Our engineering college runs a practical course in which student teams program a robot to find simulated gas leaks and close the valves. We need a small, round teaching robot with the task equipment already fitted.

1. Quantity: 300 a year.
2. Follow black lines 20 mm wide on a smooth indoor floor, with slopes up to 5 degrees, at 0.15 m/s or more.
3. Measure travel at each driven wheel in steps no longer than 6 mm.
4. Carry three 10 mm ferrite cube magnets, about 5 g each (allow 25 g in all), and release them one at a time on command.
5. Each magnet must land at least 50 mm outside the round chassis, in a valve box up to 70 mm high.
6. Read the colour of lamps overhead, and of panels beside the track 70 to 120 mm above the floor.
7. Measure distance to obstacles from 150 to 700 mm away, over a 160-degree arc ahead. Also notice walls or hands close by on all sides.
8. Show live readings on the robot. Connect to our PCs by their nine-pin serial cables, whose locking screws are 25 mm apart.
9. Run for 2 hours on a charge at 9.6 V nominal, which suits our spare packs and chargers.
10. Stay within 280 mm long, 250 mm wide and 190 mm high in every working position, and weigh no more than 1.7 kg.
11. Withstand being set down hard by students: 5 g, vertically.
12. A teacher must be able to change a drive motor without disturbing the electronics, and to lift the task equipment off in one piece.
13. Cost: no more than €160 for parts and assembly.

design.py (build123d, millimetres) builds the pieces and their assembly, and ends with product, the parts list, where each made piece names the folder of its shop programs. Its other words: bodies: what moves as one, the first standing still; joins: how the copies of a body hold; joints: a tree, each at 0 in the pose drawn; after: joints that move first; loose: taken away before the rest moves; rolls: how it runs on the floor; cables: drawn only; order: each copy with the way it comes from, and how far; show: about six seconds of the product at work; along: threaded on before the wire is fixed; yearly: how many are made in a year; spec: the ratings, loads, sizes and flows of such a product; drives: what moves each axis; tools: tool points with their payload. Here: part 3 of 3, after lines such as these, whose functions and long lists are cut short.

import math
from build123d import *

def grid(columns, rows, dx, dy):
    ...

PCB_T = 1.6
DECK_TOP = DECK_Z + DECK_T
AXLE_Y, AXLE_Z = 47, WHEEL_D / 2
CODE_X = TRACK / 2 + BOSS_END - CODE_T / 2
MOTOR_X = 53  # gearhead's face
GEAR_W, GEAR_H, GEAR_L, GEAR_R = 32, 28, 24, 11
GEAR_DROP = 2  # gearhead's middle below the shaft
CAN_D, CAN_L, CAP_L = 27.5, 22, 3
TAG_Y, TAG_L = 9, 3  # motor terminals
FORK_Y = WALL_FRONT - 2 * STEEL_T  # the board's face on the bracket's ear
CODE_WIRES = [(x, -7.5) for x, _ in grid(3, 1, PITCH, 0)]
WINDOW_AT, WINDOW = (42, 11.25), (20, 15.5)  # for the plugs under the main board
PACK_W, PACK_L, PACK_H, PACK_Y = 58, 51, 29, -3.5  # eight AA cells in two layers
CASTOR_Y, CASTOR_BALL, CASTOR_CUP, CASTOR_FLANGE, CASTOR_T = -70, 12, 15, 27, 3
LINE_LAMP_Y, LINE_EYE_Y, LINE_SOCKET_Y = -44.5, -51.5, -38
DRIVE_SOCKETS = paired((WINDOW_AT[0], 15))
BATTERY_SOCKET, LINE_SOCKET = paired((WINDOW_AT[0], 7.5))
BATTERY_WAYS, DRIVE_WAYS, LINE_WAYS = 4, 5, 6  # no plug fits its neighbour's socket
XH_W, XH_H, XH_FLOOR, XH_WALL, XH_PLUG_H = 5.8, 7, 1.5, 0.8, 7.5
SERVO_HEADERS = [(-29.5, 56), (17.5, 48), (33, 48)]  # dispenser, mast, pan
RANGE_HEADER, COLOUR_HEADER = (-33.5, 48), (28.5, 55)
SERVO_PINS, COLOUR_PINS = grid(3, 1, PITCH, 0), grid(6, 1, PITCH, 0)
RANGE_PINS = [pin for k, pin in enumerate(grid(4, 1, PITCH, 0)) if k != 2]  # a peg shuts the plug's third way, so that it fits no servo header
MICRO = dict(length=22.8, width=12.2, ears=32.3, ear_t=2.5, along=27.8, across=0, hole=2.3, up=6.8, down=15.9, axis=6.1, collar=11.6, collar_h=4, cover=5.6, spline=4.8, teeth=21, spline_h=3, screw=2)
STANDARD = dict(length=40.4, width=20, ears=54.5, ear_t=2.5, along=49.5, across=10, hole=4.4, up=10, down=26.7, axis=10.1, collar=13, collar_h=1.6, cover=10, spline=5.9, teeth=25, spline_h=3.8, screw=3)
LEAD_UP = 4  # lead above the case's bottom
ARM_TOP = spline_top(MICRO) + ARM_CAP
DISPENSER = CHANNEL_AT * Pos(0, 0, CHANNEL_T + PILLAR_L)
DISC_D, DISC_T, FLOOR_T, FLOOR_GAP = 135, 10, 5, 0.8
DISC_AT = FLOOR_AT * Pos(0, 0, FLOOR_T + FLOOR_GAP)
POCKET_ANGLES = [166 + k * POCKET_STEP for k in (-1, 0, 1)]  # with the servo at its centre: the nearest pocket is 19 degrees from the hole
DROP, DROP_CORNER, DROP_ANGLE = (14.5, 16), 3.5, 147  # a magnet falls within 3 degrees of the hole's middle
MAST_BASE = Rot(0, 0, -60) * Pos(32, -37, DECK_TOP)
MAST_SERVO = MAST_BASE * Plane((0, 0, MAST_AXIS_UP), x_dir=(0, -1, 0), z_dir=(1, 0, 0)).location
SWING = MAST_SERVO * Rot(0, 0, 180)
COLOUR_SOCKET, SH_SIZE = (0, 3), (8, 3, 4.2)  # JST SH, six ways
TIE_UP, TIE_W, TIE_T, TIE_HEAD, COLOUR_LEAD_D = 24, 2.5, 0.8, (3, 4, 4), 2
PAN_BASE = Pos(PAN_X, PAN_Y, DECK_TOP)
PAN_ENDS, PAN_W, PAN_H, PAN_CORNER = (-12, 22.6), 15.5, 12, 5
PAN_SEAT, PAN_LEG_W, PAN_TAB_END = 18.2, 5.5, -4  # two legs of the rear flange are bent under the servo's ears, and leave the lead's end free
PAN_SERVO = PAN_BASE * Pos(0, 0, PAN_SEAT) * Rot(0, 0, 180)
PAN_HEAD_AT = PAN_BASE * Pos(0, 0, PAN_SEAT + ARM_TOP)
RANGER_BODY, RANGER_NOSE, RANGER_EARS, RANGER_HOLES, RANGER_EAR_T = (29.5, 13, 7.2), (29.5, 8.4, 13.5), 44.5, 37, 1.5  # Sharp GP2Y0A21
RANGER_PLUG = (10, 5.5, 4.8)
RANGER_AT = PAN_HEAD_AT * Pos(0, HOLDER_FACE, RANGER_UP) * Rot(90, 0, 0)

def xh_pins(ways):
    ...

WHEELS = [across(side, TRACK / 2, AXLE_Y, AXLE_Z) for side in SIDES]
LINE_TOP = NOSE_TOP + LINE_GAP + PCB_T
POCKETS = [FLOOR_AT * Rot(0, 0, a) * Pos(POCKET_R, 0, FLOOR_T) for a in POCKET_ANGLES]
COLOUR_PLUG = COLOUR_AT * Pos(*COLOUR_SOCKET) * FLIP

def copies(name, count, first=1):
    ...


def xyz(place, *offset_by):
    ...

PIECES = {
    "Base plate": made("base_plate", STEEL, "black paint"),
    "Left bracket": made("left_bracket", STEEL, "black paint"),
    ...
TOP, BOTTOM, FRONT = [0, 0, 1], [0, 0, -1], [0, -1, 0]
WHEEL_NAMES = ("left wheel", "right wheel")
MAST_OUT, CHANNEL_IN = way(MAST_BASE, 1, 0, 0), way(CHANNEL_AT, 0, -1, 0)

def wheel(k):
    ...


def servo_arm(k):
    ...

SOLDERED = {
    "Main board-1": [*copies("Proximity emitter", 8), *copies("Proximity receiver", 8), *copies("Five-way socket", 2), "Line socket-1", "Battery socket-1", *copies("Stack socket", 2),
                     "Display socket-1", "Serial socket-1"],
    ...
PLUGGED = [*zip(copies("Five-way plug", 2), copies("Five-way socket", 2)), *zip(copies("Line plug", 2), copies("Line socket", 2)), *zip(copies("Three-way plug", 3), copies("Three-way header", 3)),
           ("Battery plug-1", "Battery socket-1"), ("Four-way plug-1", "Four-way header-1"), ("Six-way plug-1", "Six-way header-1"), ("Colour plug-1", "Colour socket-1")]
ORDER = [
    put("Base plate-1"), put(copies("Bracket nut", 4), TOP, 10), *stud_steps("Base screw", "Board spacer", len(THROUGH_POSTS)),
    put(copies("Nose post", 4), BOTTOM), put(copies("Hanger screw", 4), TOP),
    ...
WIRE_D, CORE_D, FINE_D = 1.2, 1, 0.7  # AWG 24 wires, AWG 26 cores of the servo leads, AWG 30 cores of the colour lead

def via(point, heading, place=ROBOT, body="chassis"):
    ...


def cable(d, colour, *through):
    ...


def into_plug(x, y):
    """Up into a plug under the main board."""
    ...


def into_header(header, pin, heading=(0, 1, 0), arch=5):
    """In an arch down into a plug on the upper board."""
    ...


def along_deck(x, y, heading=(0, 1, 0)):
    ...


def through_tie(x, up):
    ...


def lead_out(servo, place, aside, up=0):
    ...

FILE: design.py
def three_core_leads(k):
    """Core k, -1 to 1, of the leads of dispenser, mast servo, pan servo (ground, 5 V, pulse) and range sensor (output, ground, 5 V)."""
    s, pin = k * CORE_D, SERVO_PINS[k + 1]
    ends = [(SERVO_HEADERS[1], pin), (SERVO_HEADERS[2], pin), (RANGE_HEADER, RANGE_PINS[k + 1])]
    last = [[*through_tie(1.5 + s, 0.6 + 1.1 * layer), along_deck(x + s, y - 16), *into_header((x, y), end)] for layer, ((x, y), end) in enumerate(ends)]
    last[2].insert(2, along_deck(0, 22 + s, (-1, 0, 0)))
    return [cable(CORE_D, "dark grey", *through) for through in (
        [lead_out(STANDARD, DISPENSER, -s), via((20, -s, LEAD_UP - STANDARD["down"]), (1, 0, 0), DISPENSER), via((-36 + s, 88, 88), (0.4, -1, 0)),
         *into_header(SERVO_HEADERS[0], pin, FRONT)],
        [lead_out(MICRO, MAST_SERVO, 0, s), via((-20, -14 - s, 6), (-1, 0, 0), MAST_BASE), via((-32 - s, 0, CORE_D), (0, 1, 0), MAST_BASE), *last[0]],
        [lead_out(MICRO, PAN_SERVO, -s), via((PAN_ENDS[0], s, PAN_SEAT + LEAD_UP - MICRO["down"]), (-1, 0, 0), PAN_BASE), along_deck(14 + s, -28), *last[1]],
        [via((2 * s, -RANGER_BODY[1] / 2 - RANGER_PLUG[1], 1 + RANGER_PLUG[2] / 2), FRONT, RANGER_AT, "ranger"),
         *[via(point, heading, PAN_HEAD_AT, "ranger") for point, heading in (
             ((2 * s, -16, -7.3), FRONT), ((-9, -22 + s, -6), (-1, 0, 0.3)), ((-19 + s, -10, 0), (0, 1, 0.3)), ((-9, 2 + s, 4.5), (1, 0, 0)), ((s, 0, 8.5), TOP))],
         via((s, 6, 12.5), (0, 1, 0), PAN_HEAD_AT), via((s, 27, -8), BOTTOM, PAN_HEAD_AT), *last[2]])]


def colour_core(k):
    (u, v), pin = grid(3, 2, FINE_D, FINE_D)[k], COLOUR_PINS[k]
    return cable(FINE_D, "light grey", via((k - 2.5, 0, SH_SIZE[2] + 1.5), TOP, COLOUR_PLUG, "mast"), via((u, 52, ARM_TOP - 1 + v), FRONT, SWING, "mast"),
                 via((u, TIE_UP - 2, ARM_TOP - 1 + v), FRONT, SWING, "mast"), via((0, 4 + u, 21 + v), (-1, 0.3, 0), MAST_BASE), via((-19, 9 + u, 19.5 + v), (-1, 0.3, -0.4), MAST_BASE),
                 via((-28, 24 + u, CORE_D + v), (-0.2, 1, 0), MAST_BASE), *through_tie(u - 1.8, CORE_D + v), via((25 + u, 34, DECK_TOP + 3 + v), (0.1, 1, 0.3)),
                 *into_header(COLOUR_HEADER, pin, arch=8))


def drive_wires(side):
    pins = [side * (WINDOW_AT[0] + x) for x, _ in xh_pins(DRIVE_WAYS)]
    tag_x, tag_y, can_z, plug_y = side * (MOTOR_X - GEAR_L - CAN_L - CAP_L - TAG_L / 2), AXLE_Y - 1.4, AXLE_Z - GEAR_DROP, DRIVE_SOCKETS[0][1]
    return [
        cable(WIRE_D, "red", via((tag_x, tag_y, can_z + TAG_Y), FRONT), via((tag_x, 35, 32), FRONT), via((side * 10, 28, 30), (side, 0, 0)),
              via((side * 28, 26, 28), (side, -0.3, 0)), into_plug(pins[0], plug_y)),
        cable(WIRE_D, "black", via((tag_x, tag_y, can_z - TAG_Y), FRONT), via((tag_x, 35, 18), (0, -1, 0.4)), via((side * 10, 28, 22), (side, 0, 0.2)),
              via((side * 30, 26, 26), (side, -0.3, 0.1)), into_plug(pins[1], plug_y)),
        *[cable(WIRE_D, colour, via((side * CODE_X - x, FORK_Y - PCB_T, AXLE_Z + z), FRONT), via((side * (CODE_X - 7) - x, 14 + side * x / 2, 21), (-side, 0, 0.7)), into_plug(pin, plug_y))
          for colour, (x, z), pin in zip(("red", "yellow", "green"), CODE_WIRES, pins[2:])]]


# Rails:   9.6 V from the battery, through a 5 A resettable fuse and a transistor that the slide switch works, which is the stop: motors 2 x 1 A at stall on a fresh pack.
#          5 V logic from one LM2576 (3 A), behind a 1.5 A resettable fuse: controllers, display, encoders, line and proximity sensors, 0.7 A.
#          Its branches have their own: 0.2 A each for the leads of range and colour sensor (0.03 A), 0.35 A each for the expansion socket and the rear outlet.
#          5 V servos from a second LM2576 (3 A), behind 2.6 A: 2.4 A with all three stalled.  3.3 V from an AMS1117: expansion header, 0.1 A.
# Rear sockets: the right one, five ways with plus on the fifth, takes a 15 V adapter. A fuse and 21 ohm hold the charge to 0.27 A on a flat pack and 0.14 A on a full one,
#          a fifteenth of its capacity, which it bears without a cut-off; a charge takes 16 hours.
#          The left one, four ways with plus on the second, is a free 5 V outlet for the user; the adapter's plug doesn't enter it.
# Motors:  one DRV8871 each (3.6 A peak, cut-outs for heat and shorts), set to limit at 1.36 A, which caps a reversal; stall 11.2 V / 11.5 ohm = 1 A, 0.55 W in the chip.
#          Red and black wires to the first two ways of its five-way plug. Plus on red turns a shaft anticlockwise, seen from its end, which is forward on the left;
#          the main board crosses the right bridge's outputs.
# Encoders: 330 ohm and 10 k on the fork's board, 74HC14, interrupts of the ATmega2560; red, yellow and green wires to the same plug.
# Line sensors: ADC 1 to 3 of the ATmega2560, five wires in six-way plugs.  Proximity pairs: on the main board, read by the ATmega8.
# Servos:  timer 1 of the ATmega2560; range sensor: ADC 9; each by its flat three-core lead and a keyed plug to a header under the deck's slot.
# Colour sensor: filter selects and frequency output by a six-core lead with keyed plugs, tied to the mast.  The four leads from the nose are tied to the deck.
CABLES = [
    *drive_wires(1), *drive_wires(-1),
    *[cable(WIRE_D, colour, via((PACK_W / 2, BATTERY_SOCKET[1] + x, 27), (1, 0, 0)), into_plug(BATTERY_SOCKET[0] + x, BATTERY_SOCKET[1]))
      for colour, (x, _) in zip(("black", "black", "red", "red"), xh_pins(BATTERY_WAYS))],
    *[cable(WIRE_D, colour, via((x, LINE_SOCKET_Y, LINE_TOP + XH_FLOOR + XH_PLUG_H), TOP), via((x - 9, -34, 36 + x / 2), (-1, 0.3, 0)), via((-28, -32.5, 34 + x / 2), (-1, 0.1, 0)),
            via((LINE_SOCKET[0] + x, -12, 30), (0, 1, 0)), via((LINE_SOCKET[0] + x, 0, 30), (0, 1, 0)), into_plug(LINE_SOCKET[0] + x, LINE_SOCKET[1]))
      for colour, (x, _) in zip(("red", "yellow", "yellow", "yellow", "green"), xh_pins(LINE_WAYS))],
    *[core for k in (-1, 0, 1) for core in three_core_leads(k)],
    *[colour_core(k) for k in range(len(COLOUR_PINS))],
]
FALL = DISC_T + FLOOR_T + 1  # out of its pocket and into the chute
DROPS = [DROP_ANGLE - a for a in POCKET_ANGLES]  # the dispenser's angle that lets each magnet fall
product = {
    "name": "Gas leakage detection robot",
    "yearly": 300,
    "pieces": PIECES,
    "bodies": {
        "chassis": ["Base plate-1"],
        "left wheel": wheel(1),
        "right wheel": wheel(2),
        "castor": ["Castor ball-1"],
        "disc": ["Dispenser servo output-1", "Cross horn-1", "Cross horn screw-1", "Disc hub-1", "Pocket disc-1"],
        **{f"magnet {k}": [f"Magnet-{k}"] for k in (1, 2, 3)},
        "mast": [*servo_arm(1), "Mast-1", *copies("Mast screw", 2), "Mast tie-1", *copies("Colour spacer", 2), "Colour board-1",
                 *copies("Colour screw", 2), *copies("Colour lamp", 4), "Colour socket-1", "Colour plug-1"],
        "ranger": [*servo_arm(2), "Ranger holder-1", *copies("Holder screw", 2), *copies("Holder nut", 2), "Range sensor-1", "Range sensor plug-1",
                   *copies("Ranger screw", 2), *copies("Ranger nut", 2)],
    },
    "joins": [
        *[[part, board, "solder"] for board, parts in SOLDERED.items() for part in parts],
        *[[plug, socket, "press"] for plug, socket in PLUGGED],  # held by their sprung contacts, and pulled by hand
        *[[f"Tyre-{k}", f"Hub-{k}", "press"] for k in (1, 2)],
        # The shaft's flat carries the wheel's torque. The screws of the drive have medium thread locker, which a driver undoes
        *[[f"Wheel screw-{k}", f"Motor shaft-{k}", "glue"] for k in (1, 2)],
        *[[screw, f"Gearhead-{k}", "glue"] for k in (1, 2) for screw in copies("Motor screw", 2, 2 * k - 1)],
        *[[name, "Servo channel-1", "press"] for name in copies("Channel nut", 2)],
        *[[name, "Base plate-1", "press"] for name in copies("Bracket nut", 4)],
        ["Terminal guard-1", "Tie rod-1", "press"],
        ["Serial socket shell-1", "Serial socket-1", "crimp"], ["Chute-1", "Disc floor-1", "glue"],
        ["Pocket disc-1", "Disc hub-1", "glue"], ["Disc hub-1", "Cross horn-1", "snap"],  # the arms drive it; it pulls off by hand, to reach the horn's screw
        ["Battery strap-1", "Battery-1", "tie"], ["Battery strap-1", "Base plate-1", "tie"],  # it closes by hook and loop, and opens to change the pack
        ["Mast tie-1", "Mast-1", "tie"], ["Deck tie-1", "Deck-1", "tie"],
    ],
    "joints": [
        *[{"name": name, "type": "hinge", "on": "chassis", "moves": name, "at": xyz(place), "axis": [1, 0, 0]} for name, place in zip(WHEEL_NAMES, WHEELS)],
        # The ball rolls without end in every direction
        {"name": "castor", "type": "ball", "on": "chassis", "moves": "castor", "at": [0, CASTOR_Y, CASTOR_BALL / 2], "axis": [1, 0, 0], "range": [-180, 180]},
        {"name": "dispenser", "type": "hinge", "on": "chassis", "moves": "disc", "at": xyz(DISC_AT), "axis": TOP, "range": [-90, 90]},
        # Its servo turns 180 degrees; the controller keeps the mast between the range sensor and the deck.
        {"name": "mast", "type": "hinge", "on": "chassis", "moves": "mast", "at": xyz(SWING), "axis": MAST_OUT, "range": [-15, 90]},
        {"name": "pan", "type": "hinge", "on": "chassis", "moves": "ranger", "at": xyz(PAN_HEAD_AT), "axis": TOP, "range": [-90, 90]},
        # Each magnet lies loose on the floor and is pushed along by its pocket; over the hole it falls, and slides on down the chute
        *[{"name": f"drop {k}", "type": "slide", "on": "disc", "moves": f"magnet {k}", "at": xyz(place), "axis": TOP, "range": [-FALL, 2 * DISC_T],
           "after": {"dispenser": angle}, "loose": True} for k, (place, angle) in enumerate(zip(POCKETS, DROPS), 1)],
    ],
    "drives": [
        # The bridges leave the motors 9.4 V of the battery's 9.6: 94 rpm free, 75 rpm under way.
        *[{"joint": name, "by": [f"Gearhead-{k}", f"Motor shaft-{k}"], "rated": 0.2, "peak": 0.4, "speed": 450} for k, name in enumerate(WHEEL_NAMES, 1)],
        {"joint": "dispenser", "by": ["Dispenser servo-1", "Dispenser servo output-1"], "rated": 0.13, "peak": 0.35, "speed": 300},
        {"joint": "mast", "by": ["Micro servo-1", "Micro servo output-1"], "rated": 0.05, "peak": 0.15, "speed": 500},
        {"joint": "pan", "by": ["Micro servo-2", "Micro servo output-2"], "rated": 0.05, "peak": 0.15, "speed": 500},
    ],
    "tools": [{"on": "Pocket disc-1", "at": xyz(POCKETS[1]), "payload_kg": 0.025}],
    "rolls": {"along": FRONT, "wheels": [["left wheel", "Tyre-1"], ["right wheel", "Tyre-2"], ["castor.turn", "Castor ball-1"]]},
    "cables": CABLES,
    "order": ORDER,
    "show": [
        {"move": {"roll": 200, "pan": 60}, "seconds": 1.2}, {"move": {"pan": -60}, "seconds": 0.7}, {"move": {"pan": 0, "mast": 80}, "seconds": 0.9},
        {"light": True, "seconds": 0.5}, {"move": {"mast": 0, "dispenser": DROPS[0]}, "seconds": 1}, {"move": {"drop 1": -FALL}, "seconds": 0.3},
        {"move": {"roll": 350}, "seconds": 1},
    ],
    "spec": {"grams": 1330, "volts": 9.6, "run_hours": 2},
}
